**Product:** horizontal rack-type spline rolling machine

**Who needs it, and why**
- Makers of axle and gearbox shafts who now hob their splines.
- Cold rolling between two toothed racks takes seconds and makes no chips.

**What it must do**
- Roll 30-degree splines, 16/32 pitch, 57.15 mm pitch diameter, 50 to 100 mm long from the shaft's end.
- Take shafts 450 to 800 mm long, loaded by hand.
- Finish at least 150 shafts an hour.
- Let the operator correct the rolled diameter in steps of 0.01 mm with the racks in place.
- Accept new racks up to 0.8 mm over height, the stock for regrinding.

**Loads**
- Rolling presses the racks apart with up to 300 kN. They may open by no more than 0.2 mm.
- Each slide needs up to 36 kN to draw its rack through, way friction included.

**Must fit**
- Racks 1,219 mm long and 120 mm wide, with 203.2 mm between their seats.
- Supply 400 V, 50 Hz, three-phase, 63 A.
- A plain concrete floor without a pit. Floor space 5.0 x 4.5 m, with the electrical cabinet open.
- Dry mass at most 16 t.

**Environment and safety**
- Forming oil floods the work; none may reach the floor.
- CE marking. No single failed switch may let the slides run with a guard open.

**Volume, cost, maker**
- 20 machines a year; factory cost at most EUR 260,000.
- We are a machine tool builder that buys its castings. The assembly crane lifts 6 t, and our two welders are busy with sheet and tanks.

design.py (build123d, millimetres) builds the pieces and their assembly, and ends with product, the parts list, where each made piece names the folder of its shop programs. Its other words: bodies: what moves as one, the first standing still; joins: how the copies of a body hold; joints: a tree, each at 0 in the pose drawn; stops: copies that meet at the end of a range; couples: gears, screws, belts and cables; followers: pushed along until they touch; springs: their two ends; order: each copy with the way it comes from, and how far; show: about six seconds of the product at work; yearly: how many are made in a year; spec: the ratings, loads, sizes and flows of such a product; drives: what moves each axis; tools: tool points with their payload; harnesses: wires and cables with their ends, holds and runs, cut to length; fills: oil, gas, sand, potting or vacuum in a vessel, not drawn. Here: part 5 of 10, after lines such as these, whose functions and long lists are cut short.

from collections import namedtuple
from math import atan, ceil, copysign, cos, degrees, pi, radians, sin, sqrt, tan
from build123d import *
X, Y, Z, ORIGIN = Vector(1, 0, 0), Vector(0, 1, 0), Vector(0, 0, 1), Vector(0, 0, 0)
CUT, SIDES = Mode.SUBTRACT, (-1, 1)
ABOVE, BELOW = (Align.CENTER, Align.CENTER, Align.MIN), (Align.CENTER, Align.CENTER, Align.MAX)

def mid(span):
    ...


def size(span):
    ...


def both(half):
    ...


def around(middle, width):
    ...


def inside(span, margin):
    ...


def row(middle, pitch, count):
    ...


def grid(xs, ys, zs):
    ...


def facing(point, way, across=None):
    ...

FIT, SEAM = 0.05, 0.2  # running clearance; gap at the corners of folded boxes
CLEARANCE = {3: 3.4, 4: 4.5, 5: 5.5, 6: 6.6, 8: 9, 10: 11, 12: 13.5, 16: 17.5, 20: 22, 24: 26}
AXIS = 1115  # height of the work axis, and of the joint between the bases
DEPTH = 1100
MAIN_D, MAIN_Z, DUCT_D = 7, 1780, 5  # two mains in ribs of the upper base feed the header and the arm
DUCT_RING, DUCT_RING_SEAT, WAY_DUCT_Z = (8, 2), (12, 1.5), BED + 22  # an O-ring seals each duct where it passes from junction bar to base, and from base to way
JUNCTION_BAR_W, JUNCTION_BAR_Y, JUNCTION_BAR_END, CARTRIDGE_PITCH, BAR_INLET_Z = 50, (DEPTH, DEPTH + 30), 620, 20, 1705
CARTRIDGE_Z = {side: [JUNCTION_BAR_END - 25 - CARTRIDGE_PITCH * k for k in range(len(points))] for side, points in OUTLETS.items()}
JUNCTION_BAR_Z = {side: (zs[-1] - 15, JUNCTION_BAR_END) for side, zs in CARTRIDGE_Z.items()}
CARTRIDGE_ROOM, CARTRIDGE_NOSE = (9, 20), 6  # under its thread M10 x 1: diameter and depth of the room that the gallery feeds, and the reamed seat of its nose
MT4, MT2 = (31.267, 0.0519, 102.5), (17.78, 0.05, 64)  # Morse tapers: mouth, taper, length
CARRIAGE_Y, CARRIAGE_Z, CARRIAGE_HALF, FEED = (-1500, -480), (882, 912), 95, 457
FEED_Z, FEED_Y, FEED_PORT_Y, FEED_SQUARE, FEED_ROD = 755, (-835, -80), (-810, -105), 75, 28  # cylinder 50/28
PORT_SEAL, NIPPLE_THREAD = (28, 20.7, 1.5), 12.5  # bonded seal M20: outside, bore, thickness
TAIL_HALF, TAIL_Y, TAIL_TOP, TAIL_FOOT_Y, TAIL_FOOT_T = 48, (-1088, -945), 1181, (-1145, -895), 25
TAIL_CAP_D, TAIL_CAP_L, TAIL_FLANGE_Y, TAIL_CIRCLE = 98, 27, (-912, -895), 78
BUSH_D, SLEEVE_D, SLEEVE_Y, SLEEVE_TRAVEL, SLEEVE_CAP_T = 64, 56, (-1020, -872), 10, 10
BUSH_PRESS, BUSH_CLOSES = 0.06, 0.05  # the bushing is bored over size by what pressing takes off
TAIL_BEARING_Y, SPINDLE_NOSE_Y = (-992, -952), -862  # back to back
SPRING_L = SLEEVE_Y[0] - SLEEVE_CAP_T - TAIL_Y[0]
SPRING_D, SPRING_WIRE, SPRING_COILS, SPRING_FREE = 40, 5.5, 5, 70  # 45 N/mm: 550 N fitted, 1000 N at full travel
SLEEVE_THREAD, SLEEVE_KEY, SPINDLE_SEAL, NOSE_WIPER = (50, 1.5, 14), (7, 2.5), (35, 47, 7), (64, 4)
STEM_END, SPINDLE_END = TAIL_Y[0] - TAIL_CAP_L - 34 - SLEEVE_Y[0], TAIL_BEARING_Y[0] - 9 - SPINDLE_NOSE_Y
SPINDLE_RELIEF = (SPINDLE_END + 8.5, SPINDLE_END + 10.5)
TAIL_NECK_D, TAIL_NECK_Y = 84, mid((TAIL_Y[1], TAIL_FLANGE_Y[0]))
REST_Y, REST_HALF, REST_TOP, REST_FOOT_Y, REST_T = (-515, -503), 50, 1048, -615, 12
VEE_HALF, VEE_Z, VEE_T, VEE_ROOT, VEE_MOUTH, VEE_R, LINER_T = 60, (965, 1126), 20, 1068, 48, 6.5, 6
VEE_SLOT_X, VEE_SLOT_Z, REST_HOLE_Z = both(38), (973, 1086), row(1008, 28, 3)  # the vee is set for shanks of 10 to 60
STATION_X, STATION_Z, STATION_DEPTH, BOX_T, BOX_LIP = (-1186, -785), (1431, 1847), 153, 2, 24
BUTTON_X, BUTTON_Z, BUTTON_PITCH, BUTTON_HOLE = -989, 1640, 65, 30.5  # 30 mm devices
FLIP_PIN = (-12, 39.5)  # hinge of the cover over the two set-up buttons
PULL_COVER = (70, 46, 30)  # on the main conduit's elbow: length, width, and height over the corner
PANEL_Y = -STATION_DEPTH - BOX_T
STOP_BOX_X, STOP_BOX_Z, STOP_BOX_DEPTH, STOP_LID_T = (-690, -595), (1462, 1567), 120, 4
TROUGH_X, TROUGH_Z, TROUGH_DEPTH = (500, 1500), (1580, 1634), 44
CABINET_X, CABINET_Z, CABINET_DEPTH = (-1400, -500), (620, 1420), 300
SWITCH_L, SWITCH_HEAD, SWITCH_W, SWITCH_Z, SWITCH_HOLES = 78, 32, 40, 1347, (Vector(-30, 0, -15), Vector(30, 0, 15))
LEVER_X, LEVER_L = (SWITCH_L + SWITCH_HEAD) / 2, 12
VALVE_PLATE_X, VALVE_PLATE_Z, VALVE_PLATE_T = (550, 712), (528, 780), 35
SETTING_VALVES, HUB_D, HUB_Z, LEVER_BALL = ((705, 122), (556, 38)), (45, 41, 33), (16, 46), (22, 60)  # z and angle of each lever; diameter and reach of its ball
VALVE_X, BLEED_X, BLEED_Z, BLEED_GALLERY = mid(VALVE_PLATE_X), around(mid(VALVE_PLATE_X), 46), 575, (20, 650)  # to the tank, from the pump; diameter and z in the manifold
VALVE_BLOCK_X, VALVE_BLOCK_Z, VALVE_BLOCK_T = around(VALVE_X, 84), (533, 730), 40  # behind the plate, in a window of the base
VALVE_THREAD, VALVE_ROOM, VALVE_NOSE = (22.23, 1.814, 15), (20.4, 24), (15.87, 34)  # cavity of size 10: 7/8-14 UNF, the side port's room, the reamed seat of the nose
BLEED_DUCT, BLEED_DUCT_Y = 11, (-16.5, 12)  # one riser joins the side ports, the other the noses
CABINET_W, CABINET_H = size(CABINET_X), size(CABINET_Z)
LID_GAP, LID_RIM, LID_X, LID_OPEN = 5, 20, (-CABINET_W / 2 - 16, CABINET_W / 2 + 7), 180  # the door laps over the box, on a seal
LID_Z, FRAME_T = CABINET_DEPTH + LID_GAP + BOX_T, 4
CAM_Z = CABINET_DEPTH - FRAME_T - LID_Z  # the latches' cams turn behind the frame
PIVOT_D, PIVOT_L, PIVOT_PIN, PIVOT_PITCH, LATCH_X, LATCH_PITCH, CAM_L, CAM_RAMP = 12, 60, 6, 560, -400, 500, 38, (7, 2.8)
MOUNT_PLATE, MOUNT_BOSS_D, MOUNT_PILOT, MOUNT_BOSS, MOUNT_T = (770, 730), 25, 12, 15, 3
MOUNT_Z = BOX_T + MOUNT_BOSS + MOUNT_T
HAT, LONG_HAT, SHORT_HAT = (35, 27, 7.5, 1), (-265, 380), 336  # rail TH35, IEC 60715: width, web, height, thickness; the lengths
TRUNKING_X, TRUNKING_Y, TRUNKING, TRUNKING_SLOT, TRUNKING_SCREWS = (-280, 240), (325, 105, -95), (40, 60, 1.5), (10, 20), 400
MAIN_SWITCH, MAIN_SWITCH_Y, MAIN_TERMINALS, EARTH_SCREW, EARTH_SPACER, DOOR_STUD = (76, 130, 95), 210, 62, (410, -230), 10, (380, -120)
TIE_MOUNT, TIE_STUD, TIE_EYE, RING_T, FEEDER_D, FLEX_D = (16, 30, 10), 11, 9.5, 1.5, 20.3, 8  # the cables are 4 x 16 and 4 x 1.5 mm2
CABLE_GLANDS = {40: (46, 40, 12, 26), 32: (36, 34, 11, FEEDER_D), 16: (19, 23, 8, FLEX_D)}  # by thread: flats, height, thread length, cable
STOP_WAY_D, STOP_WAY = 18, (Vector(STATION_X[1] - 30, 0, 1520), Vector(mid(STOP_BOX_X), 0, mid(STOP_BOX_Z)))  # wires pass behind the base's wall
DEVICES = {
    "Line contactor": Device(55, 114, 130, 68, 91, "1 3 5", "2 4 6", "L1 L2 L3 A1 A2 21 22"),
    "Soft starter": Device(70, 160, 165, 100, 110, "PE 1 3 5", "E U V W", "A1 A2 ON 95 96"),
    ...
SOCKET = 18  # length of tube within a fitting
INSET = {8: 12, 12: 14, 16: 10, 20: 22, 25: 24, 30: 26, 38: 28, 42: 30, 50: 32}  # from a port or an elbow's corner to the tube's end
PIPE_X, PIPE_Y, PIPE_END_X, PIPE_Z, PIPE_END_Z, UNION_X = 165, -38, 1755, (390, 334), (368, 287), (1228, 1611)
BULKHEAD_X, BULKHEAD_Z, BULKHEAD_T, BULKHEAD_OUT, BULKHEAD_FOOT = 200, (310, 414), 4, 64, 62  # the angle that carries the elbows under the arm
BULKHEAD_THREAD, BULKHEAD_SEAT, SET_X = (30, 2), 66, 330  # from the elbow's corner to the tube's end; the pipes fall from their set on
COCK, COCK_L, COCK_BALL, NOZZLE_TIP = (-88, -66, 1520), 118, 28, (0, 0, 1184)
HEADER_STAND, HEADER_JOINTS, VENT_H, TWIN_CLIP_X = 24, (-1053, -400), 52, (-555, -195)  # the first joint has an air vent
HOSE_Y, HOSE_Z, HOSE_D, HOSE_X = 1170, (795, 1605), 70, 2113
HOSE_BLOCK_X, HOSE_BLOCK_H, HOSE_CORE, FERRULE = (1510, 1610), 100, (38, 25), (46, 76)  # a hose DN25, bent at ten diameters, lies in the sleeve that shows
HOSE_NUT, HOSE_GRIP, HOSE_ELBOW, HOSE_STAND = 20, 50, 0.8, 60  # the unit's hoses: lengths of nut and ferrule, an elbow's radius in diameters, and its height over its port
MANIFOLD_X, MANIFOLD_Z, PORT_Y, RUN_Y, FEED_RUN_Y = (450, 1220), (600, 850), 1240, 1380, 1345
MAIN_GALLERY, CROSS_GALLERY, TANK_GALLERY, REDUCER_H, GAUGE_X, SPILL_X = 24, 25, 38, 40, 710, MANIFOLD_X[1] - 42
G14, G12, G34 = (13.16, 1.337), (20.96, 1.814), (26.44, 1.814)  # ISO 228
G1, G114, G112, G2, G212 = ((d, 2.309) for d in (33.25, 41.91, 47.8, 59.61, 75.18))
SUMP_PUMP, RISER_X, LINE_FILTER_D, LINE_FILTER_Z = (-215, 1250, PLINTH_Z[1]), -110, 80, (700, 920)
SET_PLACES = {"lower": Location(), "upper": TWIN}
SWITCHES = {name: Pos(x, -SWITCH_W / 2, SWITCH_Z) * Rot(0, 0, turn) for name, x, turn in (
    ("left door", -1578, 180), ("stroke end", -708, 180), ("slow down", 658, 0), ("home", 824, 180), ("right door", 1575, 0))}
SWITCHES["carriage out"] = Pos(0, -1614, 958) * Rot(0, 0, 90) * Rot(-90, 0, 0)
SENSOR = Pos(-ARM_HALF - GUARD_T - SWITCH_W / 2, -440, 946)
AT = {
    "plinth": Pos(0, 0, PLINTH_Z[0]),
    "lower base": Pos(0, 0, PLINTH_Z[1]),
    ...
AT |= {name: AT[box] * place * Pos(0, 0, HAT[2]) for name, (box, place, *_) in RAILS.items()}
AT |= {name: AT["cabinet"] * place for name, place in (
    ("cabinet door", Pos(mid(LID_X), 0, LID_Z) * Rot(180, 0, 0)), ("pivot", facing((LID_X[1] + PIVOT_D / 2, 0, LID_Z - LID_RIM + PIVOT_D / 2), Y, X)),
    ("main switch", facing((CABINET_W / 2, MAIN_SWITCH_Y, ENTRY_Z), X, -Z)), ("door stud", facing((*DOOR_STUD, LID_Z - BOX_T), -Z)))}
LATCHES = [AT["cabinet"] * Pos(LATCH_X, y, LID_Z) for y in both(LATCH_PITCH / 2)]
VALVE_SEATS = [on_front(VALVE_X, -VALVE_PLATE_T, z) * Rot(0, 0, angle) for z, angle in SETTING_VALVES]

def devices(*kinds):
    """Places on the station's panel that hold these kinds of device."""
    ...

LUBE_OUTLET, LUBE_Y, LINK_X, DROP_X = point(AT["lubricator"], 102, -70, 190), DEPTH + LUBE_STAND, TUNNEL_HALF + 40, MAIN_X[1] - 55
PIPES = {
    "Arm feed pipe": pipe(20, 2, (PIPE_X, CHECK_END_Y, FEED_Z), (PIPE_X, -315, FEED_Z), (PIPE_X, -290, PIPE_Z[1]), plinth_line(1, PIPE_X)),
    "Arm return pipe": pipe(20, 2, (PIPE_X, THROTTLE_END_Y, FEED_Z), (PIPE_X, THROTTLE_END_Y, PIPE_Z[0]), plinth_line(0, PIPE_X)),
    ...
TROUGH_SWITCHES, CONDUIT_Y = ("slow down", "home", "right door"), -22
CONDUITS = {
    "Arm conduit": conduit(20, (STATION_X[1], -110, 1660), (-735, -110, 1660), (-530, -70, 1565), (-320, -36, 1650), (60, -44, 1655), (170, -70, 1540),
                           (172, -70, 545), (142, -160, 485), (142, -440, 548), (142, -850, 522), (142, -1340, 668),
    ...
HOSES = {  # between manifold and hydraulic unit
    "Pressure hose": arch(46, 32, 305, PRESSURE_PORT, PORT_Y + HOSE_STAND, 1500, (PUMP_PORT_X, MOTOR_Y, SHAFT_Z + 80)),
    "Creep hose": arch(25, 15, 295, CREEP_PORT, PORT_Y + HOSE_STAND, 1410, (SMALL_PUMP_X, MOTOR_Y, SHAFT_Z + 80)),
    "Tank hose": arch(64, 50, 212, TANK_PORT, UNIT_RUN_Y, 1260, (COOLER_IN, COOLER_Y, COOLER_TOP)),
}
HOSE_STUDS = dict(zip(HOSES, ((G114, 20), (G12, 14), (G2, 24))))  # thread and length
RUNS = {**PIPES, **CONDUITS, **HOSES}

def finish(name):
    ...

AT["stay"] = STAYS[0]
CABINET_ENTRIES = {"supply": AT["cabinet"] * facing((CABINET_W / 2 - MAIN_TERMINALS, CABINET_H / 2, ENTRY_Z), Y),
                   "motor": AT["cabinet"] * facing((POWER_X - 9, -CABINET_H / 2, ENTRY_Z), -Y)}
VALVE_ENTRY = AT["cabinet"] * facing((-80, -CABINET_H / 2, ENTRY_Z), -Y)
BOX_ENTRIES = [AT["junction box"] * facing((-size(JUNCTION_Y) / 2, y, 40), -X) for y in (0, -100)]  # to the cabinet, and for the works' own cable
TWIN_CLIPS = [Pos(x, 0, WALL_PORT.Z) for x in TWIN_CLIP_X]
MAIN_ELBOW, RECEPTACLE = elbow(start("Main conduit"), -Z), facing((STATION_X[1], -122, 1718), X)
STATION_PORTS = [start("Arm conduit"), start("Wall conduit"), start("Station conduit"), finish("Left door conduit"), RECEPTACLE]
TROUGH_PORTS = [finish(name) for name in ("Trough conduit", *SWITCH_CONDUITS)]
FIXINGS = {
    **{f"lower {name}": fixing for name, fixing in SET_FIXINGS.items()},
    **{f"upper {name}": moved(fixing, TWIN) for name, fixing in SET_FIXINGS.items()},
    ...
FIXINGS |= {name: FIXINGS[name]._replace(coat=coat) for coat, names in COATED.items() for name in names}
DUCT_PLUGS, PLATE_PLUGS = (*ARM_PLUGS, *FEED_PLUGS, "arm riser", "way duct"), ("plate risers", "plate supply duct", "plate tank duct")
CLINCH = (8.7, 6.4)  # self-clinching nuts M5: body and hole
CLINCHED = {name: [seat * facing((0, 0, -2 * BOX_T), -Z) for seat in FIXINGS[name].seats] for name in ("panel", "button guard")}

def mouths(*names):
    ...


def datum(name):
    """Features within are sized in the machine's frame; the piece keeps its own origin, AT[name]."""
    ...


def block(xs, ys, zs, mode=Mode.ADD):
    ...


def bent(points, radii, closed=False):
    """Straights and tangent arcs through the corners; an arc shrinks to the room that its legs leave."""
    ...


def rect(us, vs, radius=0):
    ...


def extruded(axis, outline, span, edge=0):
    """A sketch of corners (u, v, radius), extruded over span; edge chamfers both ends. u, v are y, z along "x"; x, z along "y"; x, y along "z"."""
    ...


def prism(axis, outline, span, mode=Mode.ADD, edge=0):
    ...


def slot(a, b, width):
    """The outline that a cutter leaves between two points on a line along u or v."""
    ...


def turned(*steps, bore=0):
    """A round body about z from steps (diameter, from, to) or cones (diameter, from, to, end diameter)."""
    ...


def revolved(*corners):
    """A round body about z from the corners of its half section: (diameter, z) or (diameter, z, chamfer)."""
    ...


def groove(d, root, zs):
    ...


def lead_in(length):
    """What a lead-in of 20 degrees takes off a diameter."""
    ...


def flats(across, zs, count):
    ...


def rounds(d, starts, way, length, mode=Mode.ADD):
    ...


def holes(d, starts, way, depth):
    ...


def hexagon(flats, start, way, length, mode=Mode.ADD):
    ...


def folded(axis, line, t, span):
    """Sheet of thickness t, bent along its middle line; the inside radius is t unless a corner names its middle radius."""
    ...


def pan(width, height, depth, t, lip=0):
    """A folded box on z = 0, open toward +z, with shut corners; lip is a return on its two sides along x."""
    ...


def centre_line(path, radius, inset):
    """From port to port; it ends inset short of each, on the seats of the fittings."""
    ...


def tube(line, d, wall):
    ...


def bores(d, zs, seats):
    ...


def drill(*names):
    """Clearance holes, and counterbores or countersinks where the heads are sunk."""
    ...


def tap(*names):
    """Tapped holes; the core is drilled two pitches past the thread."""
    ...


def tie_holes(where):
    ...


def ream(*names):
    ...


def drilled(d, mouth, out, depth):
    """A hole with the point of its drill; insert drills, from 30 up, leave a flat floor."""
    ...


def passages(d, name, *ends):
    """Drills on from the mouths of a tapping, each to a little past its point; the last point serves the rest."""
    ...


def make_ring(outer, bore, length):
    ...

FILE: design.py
# ---------------------------------------------------------------- Tailstock and work rest

def tailstock_casting():
    seat = CARRIAGE_Z[1]
    with BuildPart() as body, datum("tailstock"):
        prism("z", rect(both(TAIL_HALF), TAIL_Y, 3), (seat, TAIL_TOP))
        prism("z", rect(both(TAIL_HALF), TAIL_FOOT_Y, 3), (seat, seat + TAIL_FOOT_T))
        rounds(TAIL_NECK_D, [(0, TAIL_Y[1], AXIS)], Y, TAIL_FLANGE_Y[0] - TAIL_Y[1])
        rounds(TAIL_CAP_D + 4, [(0, TAIL_FLANGE_Y[0], AXIS)], Y, size(TAIL_FLANGE_Y))
    return body.part


def make_tailstock():
    casting = tailstock_casting()
    with BuildPart() as body:
        add(casting)
        with datum("tailstock"):
            holes(BUSH_D, [(0, TAIL_Y[0], AXIS)], Y, TAIL_FLANGE_Y[1] - TAIL_Y[0])
            drill("tailstock")
            ream("tailstock")
            tap("tail cap", "nose cap", "tail top", "grease", "sleeve key")
    return body.part


def make_tail_bushing():
    d, bore, length, neck = BUSH_D + BUSH_PRESS, SLEEVE_D + BUSH_CLOSES, TAIL_FLANGE_Y[1] - TAIL_Y[0], TAIL_NECK_Y - TAIL_Y[0]
    with BuildPart() as bushing:  # one hole passes the sleeve's key, the other feeds the grease groove
        revolved((bore, 0, 1), (d, 0), (d, length - 3), (d - lead_in(3), length), (bore, length, 0.5), *groove(bore, SLEEVE_D + 2, around(neck, -4)))
        holes(SLEEVE_KEY[0] + 1, [(-d, 0, neck)], X, 2 * d)
    return bushing.part


def make_sleeve_key():
    with BuildPart() as screw:  # ISO 4028 M10 x 16; z = 0 is the end of its dog point
        turned((SLEEVE_KEY[0] - 2 * FIT, 0, 6), (10, 6, 16))
        hexagon(5, (0, 0, 16), -Z, 4, CUT)
    return screw.part


def make_tail_cap():
    with BuildPart() as end:
        turned((TAIL_CAP_D - 4, 0, 12), (TAIL_CAP_D, 12, TAIL_CAP_L - 2), (TAIL_CAP_D, TAIL_CAP_L - 2, TAIL_CAP_L, TAIL_CAP_D - 4), bore=12.5)
        with datum("tail cap"):
            drill("tail cap")
    return end.part


def make_nose_cap():
    with BuildPart() as end:
        revolved((NOSE_WIPER[0], 0), (TAIL_CAP_D + 4, 0), (TAIL_CAP_D + 4, 10, 1), (SLEEVE_D + 1, 10), (SLEEVE_D + 1, NOSE_WIPER[1]), NOSE_WIPER)
        with datum("nose cap"):
            drill("nose cap")
    return end.part


def make_tail_sleeve():
    d, length, shoulder = SLEEVE_D - FIT, size(SLEEVE_Y), TAIL_BEARING_Y[1] + TAIL_BEARING_B - SLEEVE_Y[0]
    (thread_d, _, thread_l), (_, seal_d, seal_l), (key_w, key_depth) = SLEEVE_THREAD, SPINDLE_SEAL, SLEEVE_KEY
    with BuildPart() as sleeve:
        revolved((thread_d, 0), (d, 0, 0.5), (d, length - 3), (d - lead_in(3), length), (seal_d, length, 0.5), (seal_d, length - seal_l), (40, length - seal_l),
                 (40, shoulder), (TAIL_BEARING_OD, shoulder), (TAIL_BEARING_OD, thread_l + 3), *groove(thread_d, thread_d + 0.4, (thread_l + 3, thread_l))[1:])
        with datum("tail sleeve"):
            prism("x", slot((TAIL_NECK_Y - 1, AXIS), (TAIL_NECK_Y + SLEEVE_TRAVEL + 1, AXIS), key_w), (-SLEEVE_D / 2, key_depth - SLEEVE_D / 2), CUT)
    return sleeve.part


def make_sleeve_cap():
    reach, stop, (d, _, length) = TAIL_BEARING_Y[0] - SLEEVE_Y[0], SLEEVE_TRAVEL - SLEEVE_CAP_T - SPRING_L, SLEEVE_THREAD
    with BuildPart() as end:  # its M12 stem passes the tail cap, and the nut on it limits the spring
        revolved((0, STEM_END), (12, STEM_END, 1.2), (12, stop), (24, stop, 1), (24, -SLEEVE_CAP_T), (SLEEVE_D - 1, -SLEEVE_CAP_T, 1), (SLEEVE_D - 1, 0),
                 *groove(d, d - 2.4, (0, 3))[1:], (d, length - 2, 1), (46, length - 2), (46, reach, 0.5), (40, reach), (40, 14), (0, 14))
        flats(50, (-SLEEVE_CAP_T, 0), 2)
    return end.part


def make_tail_spindle():
    shoulder, d, nose = TAIL_BEARING_Y[1] + TAIL_BEARING_B - SPINDLE_NOSE_Y, TAIL_BEARING_BORE, SPINDLE_SEAL[0]
    with BuildPart() as spindle:
        revolved((8, SPINDLE_END), (d, SPINDLE_END, 0.8), *groove(d, d - 1.6, SPINDLE_RELIEF), (d, shoulder), (27, shoulder), (27, shoulder + 3),
                 (nose, shoulder + 3, 0.5), (nose, -3), (nose - lead_in(3), 0), (8, 0))
        Cone((MT2[0] - MT2[1] * (MT2[2] + 3)) / 2, MT2[0] / 2, MT2[2] + 3, align=BELOW, mode=CUT)  # Morse 2 socket
    return spindle.part


def make_lip_seal(shaft, outer, width):
    with BuildPart() as seal:  # its lip is drawn as free
        revolved((shaft + 1.5, 0), (outer, 0), (outer, width), (outer - 2.5, width), (outer - 2.5, 1.5), (shaft + 3.5, 1.5), (shaft + 2, width - 0.5), (shaft - 0.8, width - 1.2))
    return seal.part


def make_spindle_spacer():
    return make_ring(27, TAIL_BEARING_BORE + 0.2, TAIL_BEARING_Y[1] - TAIL_BEARING_Y[0] - TAIL_BEARING_B)


def make_outer_spacer():
    return make_ring(TAIL_BEARING_OD - 2 * FIT, 40, size(TAIL_BEARING_Y) - TAIL_BEARING_B)  # ground in one with the spindle's spacer


def make_tail_spring():
    return make_ring(SPRING_D, SPRING_D - 2 * SPRING_WIRE, SPRING_L)


def make_grease_elbow():
    with BuildPart() as fitting:
        turned((10, -8, 0))
        hexagon(14, ORIGIN, Z, 8)
        tube(centre_line([ORIGIN, (0, 0, 34), (0, -34, 34)], 12, 0), 12, 4)
        holes(4, [-8 * Z], Z, 16)
    return fitting.part


def make_rest_bracket():
    with BuildPart() as bracket, datum("rest"):  # fillet welded to its foot and gusset
        block(both(REST_HALF), REST_Y, (CARRIAGE_Z[1], REST_TOP))
        tap("rest holes")
    return bracket.part


def make_rest_foot():
    with BuildPart() as foot, datum("rest"):
        prism("z", [(-REST_HALF, REST_Y[0]), (-REST_HALF, REST_FOOT_Y, 4), (REST_HALF, REST_FOOT_Y, 4), (REST_HALF, REST_Y[0])], (CARRIAGE_Z[1], CARRIAGE_Z[1] + REST_T))
        drill("rest")
    return foot.part


def make_rest_gusset():
    foot = CARRIAGE_Z[1] + REST_T
    with BuildPart() as gusset, datum("rest"):
        prism("x", [(REST_Y[0], foot), (REST_Y[0], REST_TOP - 18), (REST_Y[0] - 8, REST_TOP - 18), (REST_Y[0] - 62, foot + 4), (REST_Y[0] - 62, foot)], both(REST_T / 2))
    return gusset.part


def vee_line(lift):
    return [(x, z, VEE_R) for x, z in ((-VEE_MOUTH, VEE_Z[1] + lift), (0, VEE_ROOT + 1.5 * lift), (VEE_MOUTH, VEE_Z[1] + lift))]


def make_rest_vee():
    with BuildPart() as vee, datum("vee"):
        prism("y", [(-VEE_HALF, VEE_Z[0]), (-VEE_HALF, VEE_Z[1]), *vee_line(0), (VEE_HALF, VEE_Z[1]), (VEE_HALF, VEE_Z[0])], (REST_Y[1], REST_Y[1] + VEE_T))
        for x in VEE_SLOT_X:
            prism("y", rect(around(x, 7), VEE_SLOT_Z, 3.5), (REST_Y[1], REST_Y[1] + VEE_T), CUT)
        tap("liner")
    return vee.part


def make_vee_liner():
    top = VEE_Z[1]
    with BuildPart() as liner, datum("vee"):
        prism("y", [(-VEE_HALF, top), *vee_line(0), (VEE_HALF, top), (VEE_HALF, top + LINER_T), *vee_line(LINER_T)[::-1], (-VEE_HALF, top + LINER_T)],
              (REST_Y[1], REST_Y[1] + VEE_T))
        drill("liner")
    return liner.part


# ---------------------------------------------------------------- Controls

def conduit_holes(*ports):
    with Locations(*ports):
        Cylinder(10, 8, align=BELOW, mode=CUT)  # M20 x 1.5


def clinch_holes(name):
    add(bores(CLINCH[1], (-BOX_T, 0), CLINCHED[name]), mode=CUT)


def gland_holes(entries, thread=32):
    add(bores(thread + 0.5, (-BOX_T, 0), entries), mode=CUT)


def make_station_box():
    with BuildPart() as box:
        pan(size(STATION_X), size(STATION_Z), STATION_DEPTH, BOX_T, BOX_LIP)
        with datum("station"):
            conduit_holes(*STATION_PORTS)
            holes(40, [MAIN_ELBOW.position], -Z, 60)
            holes(STOP_WAY_D + 4, STOP_WAY[:1], -Y, BOX_T)
            drill("station", "station rail")
            tie_holes("station")
            clinch_holes("panel")
    return box.part


def make_station_panel():
    with BuildPart() as panel, datum("panel"):
        prism("y", rect(STATION_X, STATION_Z, 4), (PANEL_Y, -STATION_DEPTH))
        holes(BUTTON_HOLE, [place.position for place in devices("")], Y, BOX_T)
        drill("panel")
        clinch_holes("button guard")
    return panel.part


def make_operator(kind):
    """Body of a 30 mm push button, selector, lamp or stop button; z = 0 is the panel's front."""
    panel = STOP_LID_T if kind == "stop" else BOX_T
    with BuildPart() as body:
        block(both(19), both(21), (-50, -panel))
        turned((30, -panel, 12))
        if kind == "button":
            turned((23, 12, 16), (23, 16, 17, 20))
        elif kind == "selector":
            turned((26, 12, 17))
            prism("z", rect(both(4), both(13), 3), (17, 32))
        elif kind == "stop":
            turned((16, 12, 22))
    return body.part


def make_operator_ring():
    with BuildPart() as ring:
        turned((38, 1, 10), (38, 10, 14, 33), bore=30)
    return ring.part


def make_legend_plate():
    with BuildPart() as plate:
        prism("z", [(-20, -20, 19), (20, -20, 19), (20, 35, 2), (-20, 35, 2)], (0, 1))
        holes(BUTTON_HOLE, [ORIGIN], Z, 1)
    return plate.part


def make_knob(d, zs):
    with BuildPart() as knob:
        turned((d, *zs))
        fillet(knob.edges().sort_by(Axis.Z)[-1], 8)
    return knob.part


def make_blanking_plug():
    with BuildPart() as plug:
        turned((BUTTON_HOLE - 1, -9, -BOX_T, BUTTON_HOLE + 1), (BUTTON_HOLE - SEAM, -BOX_T, 0), (42, 0, 3, 38))
        holes(BUTTON_HOLE - 2.6, [ORIGIN], -Z, 9)
    return plug.part


def make_button_guard():
    with BuildPart() as guard:
        folded("x", [FLIP_PIN, (-27, FLIP_PIN[1]), (-27, -88)], 2, both(19))
        rounds(6, [(-19, *FLIP_PIN)], X, 38)
        holes(3, [(-19, *FLIP_PIN)], X, 38)
    return guard.part


def make_guard_hinge():
    y, z = FLIP_PIN
    with BuildPart() as hinge:
        block(both(22), (-2, 0), (z - 4, z + 15))
        for s in SIDES:
            block((s * 19.2, s * 22), (y - 4, 0), around(z, 8))
        rounds(3, [(-20, y, z)], X, 40)
        with datum("button guard"):
            drill("button guard")
    return hinge.part


def make_receptacle():
    with BuildPart() as socket:
        turned((20, -10, 0), (44, 0, 6), (38, 6, 46), (42, 46, 72), (30, 72, 88, 14))
        for d, start, end in ((38, 10, 42), (42, 50, 72)):  # finger flutes
            with Locations(start * Z), PolarLocations(d / 2 + 1.5, 8):
                Cylinder(3, end - start, align=ABOVE, mode=CUT)
    return socket.part


def make_enclosure(name, lid, width, height, depth, wall, ports=()):
    """A bought box, with a tapped post in each corner."""
    with BuildPart() as box:
        prism("z", rect(both(width / 2), both(height / 2), 4), (0, depth))
        post = 2 * (width / 2 - abs((AT[name].inverse() * FIXINGS[lid].seats[0]).position.X))
        block(both(width / 2 - wall), both(height / 2 - post), (wall, depth), CUT)
        block(both(width / 2 - post), both(height / 2 - wall), (wall, depth), CUT)
        with datum(name):
            if ports:
                conduit_holes(*ports)
                holes(STOP_WAY_D, STOP_WAY[1:], -Y, wall)
            else:
                gland_holes(BOX_ENTRIES)
                drill("junction rail")
            drill(name)
            tap(lid)
    return box.part


def make_lid(name, lid, width, height, depth, t):
    with BuildPart() as cover:
        prism("z", rect(both(width / 2), both(height / 2), 4), (depth, depth + t))
        with datum(name):
            drill(lid)
        if name == "stop box":
            holes(BUTTON_HOLE, [(0, 0, depth)], Z, t)
    return cover.part


def make_cabinet():
    v, top = (CABINET_H - BOX_T) / 2, CABINET_DEPTH - FRAME_T
    with BuildPart() as box:  # floor, back and roof, between two welded sides
        folded("x", [(-v, top), (-v, BOX_T / 2), (v, BOX_T / 2), (v, top)], BOX_T, both(CABINET_W / 2 - BOX_T))
        with datum("cabinet"):
            holes(40, [finish("Main conduit").position], -Z, BOX_T)
            gland_holes(CABINET_ENTRIES.values())
            gland_holes([VALVE_ENTRY], 40)
            holes(MOUNT_PILOT + SEAM, [seat.position for seat in FIXINGS["mounting plate"].seats], -Y, MOUNT_Z)  # they place the weld bushes
            drill("cabinet", "earth")
    return box.part


def make_plate_boss():
    with BuildPart() as boss:
        turned((MOUNT_PILOT, SEAM - BOX_T, 0), (MOUNT_BOSS_D, 0, MOUNT_BOSS))
        holes(8, [MOUNT_BOSS * Z], -Z, MOUNT_BOSS)
    return boss.part


def make_cabinet_frame():
    zs, land = (CABINET_DEPTH - FRAME_T, CABINET_DEPTH), BOX_LIP + BOX_T / 2
    with BuildPart() as frame:  # the unbroken land of the door's seal
        block(both(CABINET_W / 2), both(CABINET_H / 2), zs)
        prism("z", rect(both(CABINET_W / 2 - land), both(CABINET_H / 2 - land), 8), zs, CUT)
    return frame.part


def make_cabinet_side(switched=False):
    with BuildPart() as side:
        block((CABINET_W / 2 - BOX_T, CABINET_W / 2), both(CABINET_H / 2), (0, CABINET_DEPTH - FRAME_T))
        if switched:
            with datum("cabinet"):
                add(bores(22.5, (-BOX_T, 0), [AT["main switch"]]), mode=CUT)
                drill("main switch")
    return side.part


def make_cabinet_switch_side():
    return make_cabinet_side(switched=True)


def make_cabinet_door():
    with BuildPart() as door:
        pan(size(LID_X), CABINET_H + 2 * (LID_GAP + BOX_T), LID_RIM, BOX_T)
        with datum("cabinet door"):
            add(bores(22.5, (-BOX_T, 0), LATCHES), mode=CUT)
    return door.part


def make_door_seal():
    with BuildPart() as seal:
        for margin, mode in ((5, Mode.ADD), (20, CUT)):
            block(both(CABINET_W / 2 - margin), both(CABINET_H / 2 - margin), (LID_Z - BOX_T - 7, LID_Z - BOX_T), mode)
    return seal.part


def make_pivot_half(fixed):
    """A half of a weld-on hinge; the fixed one grips the pin, and is cranked past the door's rim."""
    reach = LID_X[1] - CABINET_W / 2 + PIVOT_D / 2
    with BuildPart() as half:
        if fixed:
            turned((PIVOT_D - 1, -PIVOT_L / 2, 0))
            prism("z", [(-2, 0), (3, 0), (3, 34), (-reach, 34), (-reach, 14), (-2, 14)], (-PIVOT_L / 2, -1))
        else:
            turned((PIVOT_D - 1, 0, PIVOT_L / 2))
            block((-PIVOT_D / 2, 0), both(4), (0, PIVOT_L / 2))
        holes(PIVOT_PIN if fixed else PIVOT_PIN + 2 * FIT, [-PIVOT_L / 2 * Z], Z, PIVOT_L)
    return half.part


def make_pivot_pin():
    head = PIVOT_L / 2 + SEAM
    with BuildPart() as pin:
        revolved((0, -PIVOT_L / 2), (PIVOT_PIN, -PIVOT_L / 2, 0.8), (PIVOT_PIN, head), (PIVOT_D - 2, head), (PIVOT_D - 2, head + 3, 1), (0, head + 3))
    return pin.part


def make_latch_housing():
    with BuildPart() as housing:
        turned((22, CAM_Z, 0), (28, 0, 4, 25), bore=14 + SEAM)
    return housing.part


def make_latch_cam():
    with BuildPart() as cam:
        turned((14, CAM_Z, 1))
        block(both(4), both(4), (1, 7))
        prism("z", rect((-CAM_L, 10), both(10), 8), (CAM_Z - 4, CAM_Z))
        for s in SIDES:  # ramps draw the door on to its seal
            prism("x", [(s * (10 - CAM_RAMP[0]), CAM_Z), (s * 10, CAM_Z), (s * 10, CAM_Z - CAM_RAMP[1])], (-CAM_L, -12), CUT)
    return cam.part


def make_mounting_plate():
    with BuildPart() as plate:
        prism("z", rect(*(both(side / 2) for side in MOUNT_PLATE), 6), (MOUNT_Z - MOUNT_T, MOUNT_Z))
        with datum("cabinet"):
            drill("mounting plate")
            tap("long rails", "trunkings", "tie mounts")
    return plate.part


def make_hat_rail(length, at, fixing):
    width, web, height, t = HAT
    half = [(web / 2, -height), (web / 2, -t), (width / 2, -t), (width / 2, 0), (web / 2 - t, 0), (web / 2 - t, t - height)]
    with BuildPart() as rail:
        prism("x", [*half, *((-y, z) for y, z in half[::-1])], both(length / 2))
        with datum(at):
            drill(fixing)
    return rail.part


def terminal_rows(kind):
    """Each row of terminals on a device: its place, with z the way that the wires leave, and its terminals' places along x."""
    device = DEVICES[kind]
    rows = (("top", device.height / 2, 0.6 * device.shoulder, Y), ("bottom", -device.height / 2, 0.6 * device.shoulder, -Y),
            ("front", device.nose / 2, mid((device.shoulder, device.depth)), Y))
    return {side: (facing((0, y, z), out, X), dict(zip(pins, row(0, device.width / len(pins), len(pins)))))
            for side, y, z, out in rows for pins in [getattr(device, side).split()] if pins}


def make_rail_device(kind):
    width, height, depth, nose, shoulder, *_ = DEVICES[kind]
    with BuildPart() as case:  # z = 0 is the face of its rail
        block(both(width / 2), both(height / 2), (-5.5, shoulder))
        block(both(width / 2), both(nose / 2), (shoulder, depth))
        block(both(width), both(HAT[0] / 2 - 0.8), (-5.5, 0), CUT)
        block(both(width), both(HAT[0] / 2 + 0.1), (-HAT[3] - SEAM, 0), CUT)
        for place, pins in terminal_rows(kind).values():
            add(bores(min(0.6 * width / len(pins), 9), (-4, 0), [place * Pos(x, 0) for x in pins.values()]), mode=CUT)
    return case.part


def make_trunking(branches=()):
    """Its fingers are broken out on one side where other ducts branch off."""
    (width, height, t), (gap, pitch), length = TRUNKING, TRUNKING_SLOT, size(TRUNKING_X)
    with BuildPart() as duct:
        block(both(length / 2), both(width / 2), (0, height))
        block(both(length / 2), both(width / 2 - t), (t, height), CUT)
        with Locations(grid(row(0, pitch, length // pitch - 1), 0, 8)):
            Box(gap, width, height, align=ABOVE, mode=CUT)
        for x in branches:
            block(around(x, width + gap), (-width, 0), (8, height), CUT)
        for y in both(width / 2):  # the cover's beads catch here
            block(both(length / 2), around(y, t), (height - 6.2, height - 3.8), CUT)
        holes(CLEARANCE[5], grid(both(TRUNKING_SCREWS / 2), 0, 0), Z, t)
    return duct.part


def make_trunking_cover():
    width, height, t = TRUNKING
    half = [(width / 2, height), (width / 2, height - 4), (width / 2 - 0.6, height - 4), (width / 2, height - 6), (width / 2 + t, height - 6), (width / 2 + t, height + t)]
    with BuildPart() as cover:
        prism("x", [*half, *((-y, z) for y, z in half[::-1])], both(size(TRUNKING_X) / 2))
    return cover.part


def make_main_switch():
    width, height, depth = MAIN_SWITCH
    with BuildPart() as switch:  # z = 0 is the outside of the cabinet's wall
        block(both(width / 2), both(height / 2), (-BOX_T - depth, -BOX_T))
        turned((22, -BOX_T, 3))
        holes(10, [3 * Z], -Z, 20)
        with datum("main switch"):
            tap("main switch")
    return switch.part


def make_switch_handle():
    with BuildPart() as handle:
        turned((10, -17, 3), (56, 3, 14))
        prism("z", rect(both(7), (-28, 40), 6), (14, 40))
    return handle.part


def make_cable_gland(thread):
    flats, height, reach, cable = CABLE_GLANDS[thread]
    with BuildPart() as gland:
        turned((thread, -reach, 0.7 * height), (flats, 0.7 * height, height, cable + 4))
        hexagon(flats, ORIGIN, Z, 0.2 * height)
        hexagon(flats + SEAM, 0.3 * height * Z, Z, 0.4 * height)
        holes(cable, [-reach * Z], Z, reach + height)
    return gland.part


def make_tie_mount():
    length, width, height = TIE_MOUNT
    with BuildPart() as mount:
        prism("z", rect(both(width / 2), both(length / 2), 3), (0, height))
        turned((6, -TIE_STUD, 0))
        block(around(TIE_EYE, 5), both(length), (height - 5, height - 2.5), CUT)  # passes the tie
    return mount.part


def make_clinch_nut():
    with BuildPart() as nut:
        turned((CLINCH[1], -0.9, 0), (CLINCH[0], 0, 2), bore=5)
    return nut.part


def make_earth_stud():
    with BuildPart() as stud:
        turned((16, 0, 4), (8, 4, 16))
    return stud.part


def with_entry(unit, entry, thread, room):
    """A bought unit with the tapped cable entry and the room of its terminal box."""
    with BuildPart() as opened:
        add(unit)
        add(bores(thread, (-room[1], 0), [entry]) + bores(room[0], (-room[1], -6), [entry]), mode=CUT)
    return opened.part


def make_wire_trough():
    with BuildPart() as trough, datum("trough"):
        block(TROUGH_X, (-TROUGH_DEPTH, 0), TROUGH_Z)
        block(TROUGH_X, (-2, 0), (TROUGH_Z[1], TROUGH_Z[1] + 24))
        block(inside(TROUGH_X, 2), inside((-TROUGH_DEPTH, 0), 2), inside(TROUGH_Z, 2), CUT)
        add(bores(28, (-8, 0), TROUGH_PORTS))
        conduit_holes(*TROUGH_PORTS)
        drill("trough")
    return trough.part


def make_conduit_body():
    with BuildPart() as body:
        prism("y", rect(both(45), both(20), 6), (-18, -CONDUIT_Y))
        prism("y", rect(both(40), both(17), 10), (-21, -18))
        holes(20, [(-45, 0, 0)], X, 90)
        with Locations(facing(-21 * Y, -Y, X)):
            sunk_heads(8, grid(both(32), 0, 0))
    return body.part


def cover_seam(length, width):
    """The joint round a flush cover, in the face z = 0."""
    outer, inner = (extruded("z", rect(both(length / 2 - gap), both(width / 2 - gap), 3 - gap), (-0.6, 0)) for gap in (0, 0.6))
    add(outer.cut(inner), mode=CUT)


def sunk_heads(d, spots):
    """A bought unit's own slotted screws, flush in the face z = 0."""
    ring = Solid.make_cylinder(d / 2 + 0.4, 1).cut(Solid.make_cylinder(d / 2, 1))
    slot = Solid.make_box(d + 0.4, 1, 1).translate((-d / 2 - 0.2, -0.5, 0))
    add([ring.fuse(slot).translate(Vector(spot) - Z) for spot in spots], mode=CUT)


def make_limit_switch():
    with BuildPart() as body:  # limit switch 40, holes 30 x 60
        prism("x", rect(both(SWITCH_W / 2), both(SWITCH_W / 2), 2), both(SWITCH_L / 2))
        holes(20, [(-SWITCH_L / 2, 0, 0)], X, 12)
        holes(18, [(-SWITCH_L / 2, 0, 0)], X, SWITCH_L / 2)  # to its terminals
        for s in SIDES:  # either face may be the front
            with Locations(facing(s * SWITCH_W / 2 * Y, s * Y, X)):
                cover_seam(SWITCH_L - 4, SWITCH_W - 5)
                sunk_heads(6, [(hole.X, s * (hole.Z - copysign(3, hole.Z))) for hole in SWITCH_HOLES])
        with Locations(SWITCHES["slow down"].inverse()):
            drill("switches")
    return body.part


def make_switch_head():
    with BuildPart() as head:
        prism("x", rect(both(18), both(18), 4), (SWITCH_L / 2, SWITCH_L / 2 + SWITCH_HEAD))
        holes(8, [(LEVER_X, 0, -18)], Z, 14)
        with Locations(facing((SWITCH_L / 2 + SWITCH_HEAD) * X, X, Y)):
            sunk_heads(6, grid(both(12), both(12), 0))
    return head.part


def make_white_limit_switch():
    parts = [make_limit_switch(), make_switch_head()]
    with BuildPart() as switch:
        add(parts)
    return switch.part


def make_switch_lever():
    with BuildPart() as lever:
        turned((8, -26, -4))
        prism("z", rect((-7, LEVER_L + 7), both(7), 7), (-31, -25))
        rounds(19, [(LEVER_L, 0, -31)], -Z, 12)
    return lever.part


def make_proximity_switch():
    with BuildPart() as sensor:
        prism("y", rect(both(SWITCH_W / 2), both(SWITCH_W / 2), 3), both(60))
        holes(14, [60 * Y], -Y, 30)  # to its terminals
        with Locations(SENSOR.inverse()):
            drill("sensor")
    return sensor.part


# ---------------------------------------------------------------- Pipes, fittings and valves

def run_line(name):
    """A pipe or conduit lies about its first port."""
    run = RUNS[name]
    return centre_line([p - run.path[0] for p in run.path], run.radius, run.inset)


def make_run(name):
    with BuildPart() as line:
        tube(run_line(name), RUNS[name].d, RUNS[name].wall)
    return line.part


def laid(name):
    return Pos(RUNS[name].path[0]) * make_run(name)


def make_junction_bar(side):
    (_, outer), zs = JUNCTION_BAR_Y, CARTRIDGE_Z[side]
    with BuildPart() as bar, datum(f"{side} junction bar"):
        with Locations(SET_PLACES[side]):
            block(both(JUNCTION_BAR_W / 2), JUNCTION_BAR_Y, JUNCTION_BAR_Z[side])
            holes(CARTRIDGE_ROOM[0], grid(0, outer, zs), -Y, CARTRIDGE_ROOM[1])
            holes(CARTRIDGE_NOSE, grid(0, outer, zs), -Y, size(JUNCTION_BAR_Y))
            holes(DUCT_RING_SEAT[0], grid(0, DEPTH, zs), Y, DUCT_RING_SEAT[1])
            holes(MAIN_D, [(0, LUBE_Y, JUNCTION_BAR_END)], -Z, JUNCTION_BAR_END - zs[-1])
        drill(f"{side} junction bar")
        tap(f"{side} cartridges", f"{side} link port")
        if side == "upper":
            add(bores(DUCT_D, (-JUNCTION_BAR_W / 2, 0), mouths("bar inlet")), mode=CUT)
            tap("bar inlet")
    return bar.part


def tube_socket(d, way, seat):
    """Body and nut of a compression fitting, round a tube that ends at seat."""
    rounds(d + 6, [ORIGIN], way, seat + 2)
    hexagon(d + (10 if d > 16 else 8), way * seat, way, SOCKET)
    holes(d, [way * seat], way, SOCKET)


def make_pulling_elbow():
    d, seat, stand = RUNS["Main conduit"].d, RUNS["Main conduit"].inset, MAIN_ELBOW.position.Z - STATION_Z[1]
    (length, width, height), slope = PULL_COVER, (-X - Z).normalized()
    with BuildPart() as fitting:  # the wires are drawn in under its sloping cover
        turned((d + 8, -10, stand), (40, stand, stand + 10))
        with Locations(facing(height * slope, slope, X - Z)):
            prism("z", rect(both(length / 2 - 2), both(width / 2 - 2), 16), (-height, -3))
            prism("z", rect(both(length / 2), both(width / 2), 18), (-3, 0))
            sunk_heads(7, grid(both(length / 2 - 7), 0, 0))
        tube_socket(d, X, seat)
        holes(30, [ORIGIN], X, seat)
        holes(31, [-17 * Z], Z, stand + 27)
    return fitting.part


def make_stud_fitting(d, thread, seat, reach):
    with BuildPart() as fitting:
        turned((thread, -reach, 0))
        hexagon(round(max(d + 8, thread + 4)), ORIGIN, Z, 0.4 * seat)
        tube_socket(d, Z, seat)
        holes(0.72 * d if d < 30 else min(d - 5, thread - 8), [-reach * Z], Z, reach + seat)
    return fitting.part


def make_union(d, *ways):
    with BuildPart() as fitting:
        block(both(d / 2 + 4), both(d / 2 + 4), both(d / 2 + 4))
        chamfer(fitting.edges(), 0.8)
        for way in ways:
            tube_socket(d, way, INSET[d])
        for way in ways:
            holes(0.72 * d, [-0.4 * d * way], way, INSET[d] + 0.4 * d)
    return fitting.part


def make_bulkhead_elbow():
    shoulder, end = BULKHEAD_X - PIPE_X, BULKHEAD_SEAT + SOCKET / 2
    with BuildPart() as fitting:  # its long leg lies along z
        block(both(14), both(14), both(14))
        chamfer(fitting.edges(), 0.8)
        turned((26, 0, shoulder - 8), (36, shoulder - 8, shoulder), (BULKHEAD_THREAD[0], shoulder, end))
        tube_socket(20, X, INSET[20])
        holes(20, [BULKHEAD_SEAT * Z], Z, SOCKET)
        for way in (X, Z):
            holes(14.4, [-8 * way], way, end)
    return fitting.part


def make_tube_nut():
    with BuildPart() as nut:  # with its cutting ring; z = 0 is the end of the tube
        hexagon(36, -6 * Z, Z, SOCKET + 6)
        holes(BULKHEAD_THREAD[0], [-6 * Z], Z, SOCKET / 2 + 6)
        holes(20, [ORIGIN], Z, SOCKET)
    return nut.part


def make_bulkhead():
    t = BULKHEAD_T
    with BuildPart() as angle:
        folded("z", [(t / 2, -BULKHEAD_OUT), (t / 2, -t / 2), (BULKHEAD_FOOT, -t / 2)], t, both(size(BULKHEAD_Z) / 2))
        with datum("bulkhead"):
            holes(BULKHEAD_THREAD[0] + 1, grid(BULKHEAD_X, PIPE_Y, PIPE_Z), X, t)
            drill("bulkhead")
    return angle.part


def make_vent_union():
    union = make_union(20, X, -X)
    with BuildPart() as vented:
        add(union)
        turned((16, 12, VENT_H - 20), (9, VENT_H - 20, VENT_H - 10), (15, VENT_H - 10, VENT_H))
        holes(4, [ORIGIN], Z, VENT_H - 20)
    return vented.part


def make_stud_elbow(run, thread, stand, reach, ways=(X,)):
    """The tube of that run leaves along x, and a tee's second along another way; the port's face lies at z = stand."""
    d, seat = RUNS[run].d, RUNS[run].inset
    with BuildPart() as fitting:
        turned((0.6 * d, -d / 2 - 4, -0.3 * d, d + 8), (d + 8, -0.3 * d, stand), (thread, stand, stand + reach))
        for way in ways:
            tube_socket(d, way, seat)
        for way in ways:
            holes(0.72 * d, [ORIGIN], way, seat)
        holes(0.74 * d, [-0.4 * d * Z], Z, stand + reach + 0.4 * d)
    return fitting.part


def make_port_nipple():
    ring, length = PORT_SEAL[2], PIPE_X - INSET[20] - FEED_SQUARE / 2
    with BuildPart() as nipple:  # z = 0 is the port's face; its collar presses a bonded seal on to it
        turned((20, -NIPPLE_THREAD, ring), (PORT_SEAL[0], ring, ring + 3), (20, ring + 3, length))
        hexagon(27, (ring + 3) * Z, Z, 14)
        holes(14, [-NIPPLE_THREAD * Z], Z, NIPPLE_THREAD + length)
    return nipple.part


def make_line_valve(length):
    with BuildPart() as valve:
        turned((20, -SOCKET, 0), (26, 0, length), (20, length, length + SOCKET))
        hexagon(30, (0, 0, 3), Z, 12)
        hexagon(30, (0, 0, length - 15), Z, 12)
        hexagon(38, (0, 0, 20), Z, length - 40)
        holes(12, [-SOCKET * Z], Z, length + 2 * SOCKET)
    return valve.part


def make_pipe_clip():
    with BuildPart() as clip:
        block(both(16), (-3, 0), (0, 62))
        prism("x", rect((PIPE_Y - 16, 0), both(18), 5), both(16))
        with datum("pipe clip"):
            a, b = PIPES["Short return pipe"].path
            holes(20, [a], b - a, (b - a).length)
            drill("pipe clip")
    return clip.part


def make_clip(d, off, hooked=False):
    """Holds a conduit or tube with its middle that far off the wall; a hooked one is pushed on from the side."""
    with BuildPart() as clip:
        rounds(d + 3.6, [(-7, 0, 0)], X, 14)
        block(both(7), both(1), (-off, 0))
        block(both(7), (0, 32), (-off, 2 - off))
        holes(d, [(-7, 0, 0)], X, 14)
        if hooked:
            block(both(7), (-d, 0), both(d / 2), CUT)
            block(both(7), (-d, -d / 4), both(d), CUT)
        holes(CLEARANCE[6], [(0, 24, -off)], Z, 2)
    return clip.part


def make_twin_clip():
    eyes = [Vector(-7, p.Y, p.Z - TWIN_CLIPS[0].position.Z) for p in (CONDUITS["Wall conduit"].path[2], CONDUITS["Station conduit"].path[0])]
    with BuildPart() as clip:
        block(both(7), (-2, 0), (eyes[1].Z - 1, 32))
        for eye in eyes:
            block(both(7), (eye.Y, 0), around(eye.Z, 2))
        rounds(23.6, eyes, X, 14)
        holes(20, eyes, X, 14)
        holes(CLEARANCE[6], [24 * Z], -Y, 2)
    return clip.part

def make_line_filter():
    d, length = LINE_FILTER_D, size(LINE_FILTER_Z)
    with BuildPart() as housing:
        turned((46, 18, 34, d), (d, 34, length - 58), (d + 6, length - 58, length - 34), (d, length - 34, length - 18, 46))
        for end, way in ((ORIGIN, Z), (length * Z, -Z)):
            hexagon(50, end, way, 18)
            holes(G34[0], [end], way, 18)
        holes(20, [ORIGIN], Z, length)
        holes(d - 8, [36 * Z], Z, length - 72)  # room of the element
    return housing.part


def make_sight_glass():
    with BuildPart() as glass:
        turned((G1[0], -14, 0))
        hexagon(41, ORIGIN, Z, 9)
        holes(26, [9 * Z], -Z, 3)
        holes(26, [-14 * Z], Z, 16)
    return glass.part


def make_oil_cock():
    with BuildPart() as cock:  # z = 0 is the mouth of its union
        turned((26, -COCK_L, -96), (42, -96, -62), (30, -62, 0))
        for z, flats, length in ((-COCK_L, 32, 16), (-56, 32, 12), (-38, 36, 12), (-20, 38, 20)):
            hexagon(flats, (0, 0, z), Z, length)
        rounds(18, [(0, 0, -79)], X, 30)
        holes(10, [(30, 0, -79)], -X, 30)
        with Locations(-79 * Z):
            Sphere(COCK_BALL / 2, mode=CUT)
        holes(18, [ORIGIN], -Z, COCK_L)
        holes(25, [ORIGIN], -Z, SOCKET)
        holes(G12[0], [(0, 0, -COCK_L)], Z, 14)
    return cock.part


def make_cock_lever():
    with BuildPart() as lever:
        with Locations(-79 * Z):
            Sphere(COCK_BALL / 2)
        holes(16, [ORIGIN], -Z, COCK_L)
        rounds(10, [(10, 0, -79)], X, 28)
        folded("y", [(37, -69), (37, -92), (47, -102), (47, -135)], 3, both(8))
    return lever.part


def make_nozzle():
    tip = Vector(NOZZLE_TIP) - Vector(COCK) + COCK_L * Z
    knee = Vector(6, 0, tip.Z + 34)
    way = (tip - knee).normalized()
    with BuildPart() as nozzle:
        tube(centre_line([ORIGIN, (0, 0, -60), knee, tip - 36 * way], 70, 0), 29, 7.5)
        turned((G12[0], 0, 12), bore=14)
        with Locations(facing(tip, -way)):
            turned((10, 0, 36, 29), bore=8)
    return nozzle.part


def make_valve_plate():
    upper, lower = (seat.position for seat in VALVE_SEATS)  # the pump's oil comes to both noses, and leaves by the side ports
    with BuildPart() as plate, datum("valve plate"):
        block(VALVE_PLATE_X, (-VALVE_PLATE_T, 0), VALVE_PLATE_Z)
        block(VALVE_BLOCK_X, (0, VALVE_BLOCK_T), VALVE_BLOCK_Z)
        holes(VALVE_ROOM[0], [upper, lower], Y, VALVE_ROOM[1])
        for mouth in (upper, lower):
            drilled(VALVE_NOSE[0], mouth, -Y, VALVE_NOSE[1])
        passages(BLEED_DUCT + 2, "setting valves", (BLEED_DUCT_Y[1] + 4) * Y)
        passages(16, "plate ports", *((y - 4) * Y for y in BLEED_DUCT_Y))
        passages(BLEED_DUCT, "plate risers", upper - 3 * Z)
        passages(BLEED_DUCT + 0.8, "plate supply duct", (VALVE_X - 4) * X)
        passages(BLEED_DUCT + 0.8, "plate tank duct", (VALVE_X + 4) * X)
        drill("valve plate")
        tap("setting valves", "plate ports", *PLATE_PLUGS)
    return plate.part


def make_setting_valve():
    (d, _, thread), (nose, deep), room = VALVE_THREAD, VALVE_NOSE, VALVE_ROOM[1]
    with BuildPart() as valve:  # in one with the O-rings of its nose and its seat
        turned((nose - 1, 1 - deep, 2 - deep, nose), (nose, 2 - deep, -room), (nose - 2, -room, 2 - thread), (d, 2 - thread, 0), (HUB_D[0], 0, HUB_Z[0], HUB_D[1]))
        flats(HUB_D[1], (0, HUB_Z[0] / 2), 2)
        holes(12, [HUB_Z[0] * Z], -Z, 20)
        holes(9, [-deep * Z], Z, deep - thread)  # from the nose through the regulator to the side
        holes(6, [(-nose, 0, -mid((thread, room)))], X, 2 * nose)
    return valve.part


def make_setting_lever():
    (foot, top), (ball, reach) = HUB_Z, LEVER_BALL
    with BuildPart() as lever:
        turned((12, foot - 20, foot + 0.5), (HUB_D[1], foot + 0.5, top, HUB_D[2]))
        fillet(lever.edges().sort_by(Axis.Z)[-1], 2)
        rounds(8, [(0, 0, top - 10)], X, reach)
        with Locations((reach, 0, top - 10)):
            Sphere(ball / 2)
    return lever.part


def make_hose():
    x, rise, (d, bore), sleeve = HOSE_X - HOSE_BLOCK_X[1], size(HOSE_Z), HOSE_CORE, FERRULE[1] + 10
    with BuildPart() as hose:  # in one with its burst sleeve
        tube(centre_line([ORIGIN, (x, 0, 0), (x, 0, rise), (0, 0, rise)], rise / 2, sleeve), HOSE_D, (HOSE_D - bore) / 2)
        for z in (0, rise):
            tube(Edge.make_line((FERRULE[0], 0, z), (sleeve, 0, z)), d, (d - bore) / 2)
    return hose.part


def make_hose_end():
    d, bore = HOSE_CORE
    with BuildPart() as end:  # stud, swivel nut and swaged ferrule
        turned((G1[0], -18, FERRULE[0] - 4), (d + 8, FERRULE[0] - 4, FERRULE[1]))
        hexagon(46, ORIGIN, Z, 12)
        hexagon(50, 16 * Z, Z, 22)
        holes(bore, [-18 * Z], Z, FERRULE[1] + 18)
        holes(d, [FERRULE[0] * Z], Z, size(FERRULE))
    return end.part


def make_unit_hose(name):
    """A hose with a swept elbow at the manifold and a stud at each end; in one with its swivel nuts and swaged ferrules"""
    (d, wall, radius, _, path), (thread, reach) = HOSES[name], HOSE_STUDS[name]
    path, bore = [p - path[0] for p in path], d - 2 * wall
    with BuildPart() as hose:
        tube(bent(path, [0, HOSE_ELBOW * d, radius, radius, 0]), d, wall)
        with Locations(facing(path[0], Y), Pos(path[-1])):
            turned((thread[0], -reach, 0))
            hexagon(d + 6, ORIGIN, Z, HOSE_NUT)
            holes(bore, [-reach * Z], Z, reach + HOSE_NUT)
        with Locations(path[1] + HOSE_ELBOW * d * Z, path[-1] + HOSE_NUT * Z):
            turned((d + 8, 10, 10 + HOSE_GRIP), bore=d - wall)
    return hose.part


def make_hose_block():
    corner = (mid(HOSE_BLOCK_X), HOSE_Y, HOSE_Z[0])
    with BuildPart() as end, datum("hose block"):
        block(HOSE_BLOCK_X, (DEPTH, PORT_Y), around(HOSE_Z[0], HOSE_BLOCK_H))
        passages(26, "hose port", Vector(corner) - 20 * X)
        passages(CROSS_GALLERY, "block port", corner)
        drill("hose blocks")
        tap("hose port", "block port")
    return end.part
